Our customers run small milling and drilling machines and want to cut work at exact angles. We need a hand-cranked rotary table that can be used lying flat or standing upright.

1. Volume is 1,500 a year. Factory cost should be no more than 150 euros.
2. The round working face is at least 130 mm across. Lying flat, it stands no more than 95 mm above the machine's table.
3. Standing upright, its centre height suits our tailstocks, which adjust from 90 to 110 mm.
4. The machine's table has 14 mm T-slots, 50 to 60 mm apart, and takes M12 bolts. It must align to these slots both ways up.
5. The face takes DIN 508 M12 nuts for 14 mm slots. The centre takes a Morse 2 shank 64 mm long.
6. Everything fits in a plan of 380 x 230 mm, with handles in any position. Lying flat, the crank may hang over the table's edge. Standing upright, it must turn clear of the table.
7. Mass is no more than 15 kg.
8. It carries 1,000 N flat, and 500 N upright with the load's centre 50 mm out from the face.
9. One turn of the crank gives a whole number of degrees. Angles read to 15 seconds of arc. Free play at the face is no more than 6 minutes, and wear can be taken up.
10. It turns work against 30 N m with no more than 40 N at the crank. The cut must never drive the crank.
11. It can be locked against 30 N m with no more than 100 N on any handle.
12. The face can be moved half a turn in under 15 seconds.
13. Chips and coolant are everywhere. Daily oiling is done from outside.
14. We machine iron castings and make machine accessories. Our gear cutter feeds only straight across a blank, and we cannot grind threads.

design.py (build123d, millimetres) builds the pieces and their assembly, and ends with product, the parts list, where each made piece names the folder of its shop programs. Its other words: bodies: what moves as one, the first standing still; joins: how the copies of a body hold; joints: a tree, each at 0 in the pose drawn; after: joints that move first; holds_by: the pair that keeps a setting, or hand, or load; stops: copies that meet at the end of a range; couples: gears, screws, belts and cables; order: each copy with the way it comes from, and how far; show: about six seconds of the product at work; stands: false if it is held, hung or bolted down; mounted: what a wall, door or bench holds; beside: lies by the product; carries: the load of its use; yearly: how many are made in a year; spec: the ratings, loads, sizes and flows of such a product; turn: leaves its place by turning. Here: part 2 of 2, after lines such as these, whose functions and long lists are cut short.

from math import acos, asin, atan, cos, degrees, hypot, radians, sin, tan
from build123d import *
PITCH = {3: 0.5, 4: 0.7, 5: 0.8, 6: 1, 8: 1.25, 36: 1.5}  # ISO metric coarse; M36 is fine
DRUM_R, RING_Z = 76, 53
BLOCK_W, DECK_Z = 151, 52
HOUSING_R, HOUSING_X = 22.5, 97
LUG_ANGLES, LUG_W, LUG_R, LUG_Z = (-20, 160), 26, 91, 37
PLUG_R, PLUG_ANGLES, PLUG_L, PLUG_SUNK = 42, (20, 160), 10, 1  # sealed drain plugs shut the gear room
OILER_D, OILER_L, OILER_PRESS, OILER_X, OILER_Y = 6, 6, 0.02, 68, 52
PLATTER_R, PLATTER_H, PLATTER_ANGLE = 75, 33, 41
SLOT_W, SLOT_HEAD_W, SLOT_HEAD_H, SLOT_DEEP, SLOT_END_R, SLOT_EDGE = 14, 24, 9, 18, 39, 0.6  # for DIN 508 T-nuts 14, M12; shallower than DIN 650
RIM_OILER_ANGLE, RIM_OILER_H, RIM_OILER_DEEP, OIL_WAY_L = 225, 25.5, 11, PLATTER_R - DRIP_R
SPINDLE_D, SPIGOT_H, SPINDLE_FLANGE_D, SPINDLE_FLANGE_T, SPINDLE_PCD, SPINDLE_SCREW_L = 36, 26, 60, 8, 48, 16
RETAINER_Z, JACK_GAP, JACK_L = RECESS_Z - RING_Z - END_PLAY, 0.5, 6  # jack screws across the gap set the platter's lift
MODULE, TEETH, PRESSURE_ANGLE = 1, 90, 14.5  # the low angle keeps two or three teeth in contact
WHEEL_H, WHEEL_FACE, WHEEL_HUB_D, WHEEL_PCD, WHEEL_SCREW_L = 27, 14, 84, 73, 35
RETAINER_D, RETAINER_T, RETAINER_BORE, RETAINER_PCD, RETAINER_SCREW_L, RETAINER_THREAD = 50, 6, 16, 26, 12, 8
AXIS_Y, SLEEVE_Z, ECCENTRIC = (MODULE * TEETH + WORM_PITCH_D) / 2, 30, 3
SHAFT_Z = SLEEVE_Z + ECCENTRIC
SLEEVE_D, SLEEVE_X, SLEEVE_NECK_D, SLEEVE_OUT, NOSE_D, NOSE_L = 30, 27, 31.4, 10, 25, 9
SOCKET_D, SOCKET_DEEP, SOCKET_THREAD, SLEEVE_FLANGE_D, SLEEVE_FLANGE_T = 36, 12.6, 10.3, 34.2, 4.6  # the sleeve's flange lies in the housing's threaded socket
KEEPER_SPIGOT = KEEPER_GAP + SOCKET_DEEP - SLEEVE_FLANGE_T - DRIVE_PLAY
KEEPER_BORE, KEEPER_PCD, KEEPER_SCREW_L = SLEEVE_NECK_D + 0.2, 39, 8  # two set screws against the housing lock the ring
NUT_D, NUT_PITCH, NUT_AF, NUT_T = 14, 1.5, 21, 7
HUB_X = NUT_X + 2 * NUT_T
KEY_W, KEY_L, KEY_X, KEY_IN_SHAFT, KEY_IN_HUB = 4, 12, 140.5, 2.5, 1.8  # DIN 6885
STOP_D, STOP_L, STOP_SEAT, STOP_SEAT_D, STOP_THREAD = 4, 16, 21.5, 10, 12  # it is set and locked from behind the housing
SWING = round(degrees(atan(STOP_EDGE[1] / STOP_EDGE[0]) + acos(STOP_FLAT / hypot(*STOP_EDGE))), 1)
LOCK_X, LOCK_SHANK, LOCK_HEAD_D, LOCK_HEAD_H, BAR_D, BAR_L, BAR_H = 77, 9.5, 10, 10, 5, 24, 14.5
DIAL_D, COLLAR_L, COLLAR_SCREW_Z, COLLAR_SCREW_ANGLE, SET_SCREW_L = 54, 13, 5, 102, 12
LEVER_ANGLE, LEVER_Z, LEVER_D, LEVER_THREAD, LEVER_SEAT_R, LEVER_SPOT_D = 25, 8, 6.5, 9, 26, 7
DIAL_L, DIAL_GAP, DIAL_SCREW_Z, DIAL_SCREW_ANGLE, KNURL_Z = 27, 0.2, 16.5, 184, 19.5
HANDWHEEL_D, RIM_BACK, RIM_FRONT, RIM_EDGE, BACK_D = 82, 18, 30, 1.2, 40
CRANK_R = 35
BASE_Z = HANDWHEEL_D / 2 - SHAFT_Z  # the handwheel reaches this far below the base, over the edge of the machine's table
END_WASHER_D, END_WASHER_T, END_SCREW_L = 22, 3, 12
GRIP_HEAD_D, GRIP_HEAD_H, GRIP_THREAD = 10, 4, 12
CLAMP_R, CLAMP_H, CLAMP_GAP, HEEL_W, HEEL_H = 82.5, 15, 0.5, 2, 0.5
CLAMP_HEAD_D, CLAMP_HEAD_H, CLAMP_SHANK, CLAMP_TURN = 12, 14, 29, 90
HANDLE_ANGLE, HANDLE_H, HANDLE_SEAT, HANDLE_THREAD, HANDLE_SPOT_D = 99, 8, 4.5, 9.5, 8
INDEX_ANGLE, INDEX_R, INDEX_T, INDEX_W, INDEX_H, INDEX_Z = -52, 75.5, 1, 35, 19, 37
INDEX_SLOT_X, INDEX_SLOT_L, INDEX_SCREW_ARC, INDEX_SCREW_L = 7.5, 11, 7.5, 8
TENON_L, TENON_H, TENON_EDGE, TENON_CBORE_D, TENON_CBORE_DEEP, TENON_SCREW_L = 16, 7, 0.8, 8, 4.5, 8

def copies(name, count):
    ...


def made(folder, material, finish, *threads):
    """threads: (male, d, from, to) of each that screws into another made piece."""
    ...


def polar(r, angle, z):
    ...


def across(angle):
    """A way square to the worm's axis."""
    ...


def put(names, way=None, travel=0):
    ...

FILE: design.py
FREE_CUTTING, C45, CASE_STEEL, IRON, BRONZE = "free-cutting steel 11SMnPb30", "steel C45", "case-hardening steel 16MnCr5", "cast iron", "bronze CuSn12"
ALUMINIUM, STAINLESS, ALLOY_STEEL, DUCTILE_IRON = "aluminium A356", "stainless steel 304", "alloy steel 42CrMo4", "ductile iron"
SATIN, BLACK = "satin chrome", "blackened steel"
X, Z, BELOW = [1, 0, 0], [0, 0, 1], [0, 0, -1]
ON_SLEEVE = [HOUSING_X, AXIS_Y, BASE_Z + SLEEVE_Z]
SPARES = copies("Locating key", 4) + copies("Key screw", 4)
product = {
    "name": "Horizontal-vertical rotary table, 150 mm",
    "yearly": 1500,
    "pieces": {
        # the body's machined faces are masked and stay bright
        "Body": made("body", IRON, "#2b2b2f paint", *[(False, 8, polar(CLAMP_R, a, RING_Z), polar(CLAMP_R, a, LUG_Z)) for a in LUG_ANGLES],
                     (False, 6, [LOCK_X, AXIS_Y, DECK_Z], [LOCK_X, AXIS_Y, SLEEVE_Z + SLEEVE_D / 2]),
                     (False, SOCKET_D, [HOUSING_X, AXIS_Y, SLEEVE_Z], [HOUSING_X - SOCKET_THREAD, AXIS_Y, SLEEVE_Z])),
        "Platter": made("platter", IRON, "ground steel"),  # bright iron, ground on both faces
        "Spindle": made("spindle", CASE_STEEL, "ground steel"),
        "Worm wheel": made("worm_wheel", DUCTILE_IRON, "cast iron"),
        "Retaining plate": made("retaining_plate", C45, BLACK),
        "Eccentric sleeve": made("sleeve", IRON, "steel"),  # bright turned iron
        "Worm shaft": made("worm_shaft", ALLOY_STEEL, "ground steel"),
        "Thrust washer": made("thrust_washer", BRONZE, "bronze"),
        "Keeper ring": made("keeper_ring", FREE_CUTTING, SATIN, (True, SOCKET_D, [0, 0, 0], [0, 0, KEEPER_SPIGOT])),
        "Lock screw": made("lock_screw", C45, BLACK, (True, 6, [0, 0, 0], [0, 0, LOCK_SHANK])),
        "Vernier collar": made("vernier_collar", FREE_CUTTING, SATIN, (False, 5, [LEVER_SEAT_R, 0, LEVER_Z], [NOSE_D / 2, 0, LEVER_Z])),
        "Throw-out lever": made("lever", ALLOY_STEEL, SATIN, (True, 5, [0, 0, 0], [0, 0, LEVER_THREAD])),
        "Minute dial": made("dial", FREE_CUTTING, SATIN),
        "Handwheel": made("handwheel", ALUMINIUM, "polished aluminium", (False, 6, [CRANK_R, 0, RIM_FRONT], [CRANK_R, 0, RIM_BACK])),
        "End washer": made("end_washer", FREE_CUTTING, BLACK),
        "Crank grip": made("grip", FREE_CUTTING, SATIN),
        "Grip screw": made("grip_screw", ALLOY_STEEL, SATIN, (True, 6, [0, 0, 0], [0, 0, GRIP_THREAD])),
        "Clamp block": made("clamp_block", C45, SATIN),
        "Clamp screw": made("clamp_screw", C45, SATIN, (True, 8, [0, 0, 0], [0, 0, CLAMP_SHANK]), (False, 6, [HANDLE_SEAT, 0, -HANDLE_H], [-CLAMP_HEAD_D / 2, 0, -HANDLE_H])),
        "Clamp handle": made("clamp_handle", ALLOY_STEEL, SATIN, (True, 6, [0, 0, 0], [0, 0, HANDLE_THREAD])),
        "Index plate": made("index_plate", STAINLESS, "stainless steel"),
        "Locating key": made("locating_key", C45, BLACK),
        "Spindle screw": {"bought": f"ISO4762 M5x{SPINDLE_SCREW_L}", "finish": BLACK},
        "Wheel screw": {"bought": f"ISO4762 M5x{WHEEL_SCREW_L}", "finish": BLACK},
        "Retainer screw": {"bought": f"ISO4762 M4x{RETAINER_SCREW_L}", "finish": BLACK},
        "Index screw": {"bought": f"ISO4762 M4x{INDEX_SCREW_L}", "finish": BLACK},
        "Key screw": {"bought": f"ISO4762 M4x{TENON_SCREW_L}", "finish": BLACK},
        "End screw": {"bought": f"ISO4762 M6x{END_SCREW_L}", "finish": BLACK},
        "Set screw": {"bought": f"ISO4026 M4x{SET_SCREW_L}", "finish": BLACK},
        "Jack screw": {"bought": f"ISO4026 M4x{JACK_L}", "finish": BLACK},
        "Keeper screw": {"bought": f"ISO4026 M3x{KEEPER_SCREW_L}", "finish": BLACK},
        "Drain plug": {"bought": f"ISO4026 M8x{PLUG_L}", "finish": BLACK},
        "Stop screw": {"bought": f"ISO4026 M{STOP_D}x{STOP_L}", "finish": BLACK},
        "Stop nut": {"bought": f"ISO4032 M{STOP_D}", "finish": BLACK},
        "Locknut": {"bought": f"thin nut ISO 8675 M{NUT_D}x{NUT_PITCH}", "material": C45, "finish": BLACK, "grams": 13,
                    "threads": [{"male": False, "d": NUT_D, "pitch": NUT_PITCH, "from": [0, 0, 0], "to": [0, 0, NUT_T]}]},
        "Lock bar": {"bought": f"ISO2338 {BAR_D}x{BAR_L}", "finish": BLACK},
        "Parallel key": {"bought": f"parallel key DIN 6885 A {KEY_W} x {KEY_W} x {KEY_L}", "material": C45, "finish": "steel", "grams": 1},
        "Ball oiler": {"bought": f"press-in ball oiler {OILER_D} x {OILER_L}", "material": "brass C360", "finish": "brass", "grams": 1},
    },
    "bodies": {
        "frame": ["Body-1"],  # with the clamp blocks, which lie loose under their screws until clamped
        "platter": ["Platter-1", "Spindle-1", "Worm wheel-1", "Retaining plate-1", "Ball oiler-2",
                    *copies("Spindle screw", 4), *copies("Wheel screw", 4), *copies("Retainer screw", 4), *copies("Jack screw", 4)],
        "sleeve": ["Eccentric sleeve-1", "Vernier collar-1", "Set screw-1", "Throw-out lever-1"],
        "worm": ["Worm shaft-1", "Thrust washer-1", *copies("Locknut", 2), "Parallel key-1", "Handwheel-1", "Minute dial-1", "Set screw-2",
                 "End washer-1", "End screw-1", "Grip screw-1"],
        "grip": ["Crank grip-1"],
        "lock": ["Lock screw-1", "Lock bar-1"],
        **{f"clamp {k}": [f"Clamp screw-{k}", f"Clamp handle-{k}"] for k in (1, 2)},
    },
    "joins": [["Ball oiler-1", "Body-1", "press"], ["Ball oiler-2", "Platter-1", "press"], ["Lock bar-1", "Lock screw-1", "press"]],
    "joints": [
        {"name": "table", "type": "hinge", "on": "frame", "moves": "platter", "at": [0, 0, BASE_Z + RING_Z], "axis": Z},
        # half a turn frees the sleeve; nothing stops the lock from being screwed right out
        {"name": "lock", "type": "screw", "on": "frame", "moves": "lock", "at": [LOCK_X, AXIS_Y, BASE_Z + DECK_Z], "axis": Z, "pitch": PITCH[6], "range": [0, 180]},
        {"name": "throw-out", "type": "hinge", "on": "frame", "moves": "sleeve", "at": ON_SLEEVE, "axis": X, "range": [-SWING, 0],
         "after": {"lock": 180}, "holds_by": ["Lock screw-1", "Eccentric sleeve-1"]},
        {"name": "crank", "type": "hinge", "on": "sleeve", "moves": "worm", "at": [HOUSING_X, AXIS_Y, BASE_Z + SHAFT_Z], "axis": X},
        {"name": "grip", "type": "hinge", "on": "worm", "moves": "grip", "at": [HUB_X + RIM_FRONT, AXIS_Y + CRANK_R, BASE_Z + SHAFT_Z], "axis": X},
        # each clamp opens a few degrees further, until its handle meets the platter
        *[{"name": f"clamp {k}", "type": "screw", "on": "frame", "moves": f"clamp {k}", "at": polar(CLAMP_R, angle, BASE_Z + RING_Z), "axis": Z,
           "pitch": PITCH[8], "range": [-CLAMP_TURN, 0]} for k, angle in enumerate(LUG_ANGLES, 1)],
    ],
    "stops": [*[{"joint": "throw-out", "at": at, "between": ["Eccentric sleeve-1", "Stop screw-1"]} for at in (0, -SWING)],
              {"joint": "lock", "at": 0, "between": ["Lock screw-1", "Eccentric sleeve-1"]},
              *[{"joint": f"clamp {k}", "at": -CLAMP_TURN, "between": [f"Clamp screw-{k}", f"Clamp block-{k}"]} for k in (1, 2)]],
    # coupled only while the worm is in mesh; thrown out, the platter spins freely by hand
    "couples": [{"follows": "table", "drive": "crank", "ratio": 1 / TEETH, "between": ["Worm wheel-1", "Worm shaft-1"]}],
    "order": [
        put(["Body-1"]),
        put(copies("Drain plug", 2), BELOW, 15),
        put(["Ball oiler-1"], Z, 10),
        {"group": "platter", "steps": [put(["Platter-1"]), put(["Ball oiler-2"], polar(1, PLATTER_ANGLE + RIM_OILER_ANGLE, 0), 10),
                                       put(["Spindle-1"], BELOW, 30), put(copies("Spindle screw", 4), BELOW, 50),
                                       put(["Worm wheel-1"], BELOW, 50), put(copies("Wheel screw", 4), BELOW, 40)]},
        put(["@platter"], Z, 75),
        put(["Retaining plate-1"], BELOW, 15),
        put(copies("Retainer screw", 4), BELOW, 20),
        put(copies("Jack screw", 4), BELOW, 15),
        {"group": "drive", "steps": [put(["Eccentric sleeve-1"]), put(["Worm shaft-1"], [-1, 0, 0], 140), put(["Thrust washer-1"], X, 50),
                                     put(["Locknut-1"], X, 50), put(["Locknut-2"], X, 50)]},
        {**put(["@drive"], X, 120), "turn": {"at": ON_SLEEVE, "axis": X, "angle": -SWING}},
        put(["Keeper ring-1"], X, 75),
        put(copies("Keeper screw", 2), X, 12),
        put(["Stop screw-1"], across(0), 15),
        put(["Stop nut-1"], across(0), 12),
        {"group": "lock", "steps": [put(["Lock screw-1"]), put(["Lock bar-1"], [0, -1, 0], 20)]},
        put(["@lock"], Z, 15),
        put(["Vernier collar-1"], X, 60),
        put(["Set screw-1"], across(LEVER_ANGLE + COLLAR_SCREW_ANGLE), 15),
        put(["Throw-out lever-1"], across(LEVER_ANGLE), 15),
        put(["Parallel key-1"], across(0), 10),
        {"group": "handwheel", "steps": [put(["Handwheel-1"]), put(["Minute dial-1"], [-1, 0, 0], 20), put(["Set screw-2"], across(DIAL_SCREW_ANGLE), 15)]},
        put(["@handwheel"], X, 50),
        put(["End washer-1"], X, 10),
        put(["End screw-1"], X, 20),
        {"group": "grip", "steps": [put(["Crank grip-1"]), put(["Grip screw-1"], X, 65)]},
        put(["@grip"], X, 15),
        *[step for k, angle in enumerate(LUG_ANGLES, 1) for step in (
            put([f"Clamp block-{k}"], polar(1, angle, 0), 25), put([f"Clamp screw-{k}"], Z, 35), put([f"Clamp handle-{k}"], polar(1, angle + HANDLE_ANGLE, 0), 12))],
        put(["Index plate-1"], polar(1, INDEX_ANGLE, 0), 10),
        *[put([f"Index screw-{k}"], polar(1, INDEX_ANGLE + side * INDEX_SCREW_ARC, 0), 12) for k, side in ((1, -1), (2, 1))],
        put(SPARES, Z, 15),
    ],
    "show": [{"move": {"crank": 2160}, "seconds": 3.5, "steady": True},
             {"move": {"clamp 1": -CLAMP_TURN, "clamp 2": -CLAMP_TURN}, "seconds": 0.8},
             {"move": {"lock": 180}, "seconds": 0.6},
             {"move": {"throw-out": -SWING}, "seconds": 0.7},
             {"move": {"throw-out": 0}, "seconds": 0.7}],
    "carries": [{"on": ["Platter-1"], "newtons": 1000}],
    "beside": SPARES,
    "stands": False, "mounted": ["Body-1"],  # bolted to a machine's table, whose face lies at BASE_Z
    "spec": {
        "grams": 13000,
        "mates": [["Spindle-1", "MT2 socket"],
                  ["Platter-1", "T-slot 14", polar(PLATTER_R * 0.75, PLATTER_ANGLE, BASE_Z + RING_Z + PLATTER_H - SLOT_DEEP + SLOT_HEAD_H), polar(1, PLATTER_ANGLE, 0)]],
        "work": [{"drive": "crank", "by": "hand", "out": "table", "travel": 4, "newtons": 30000}],
        "loads": [{"on": "Platter-1", "newtons": 1000, "way": BELOW, "at": [0, 0, BASE_Z + RING_Z + PLATTER_H]}, {"joint": "table", "newton_metres": 30}],
    },
}
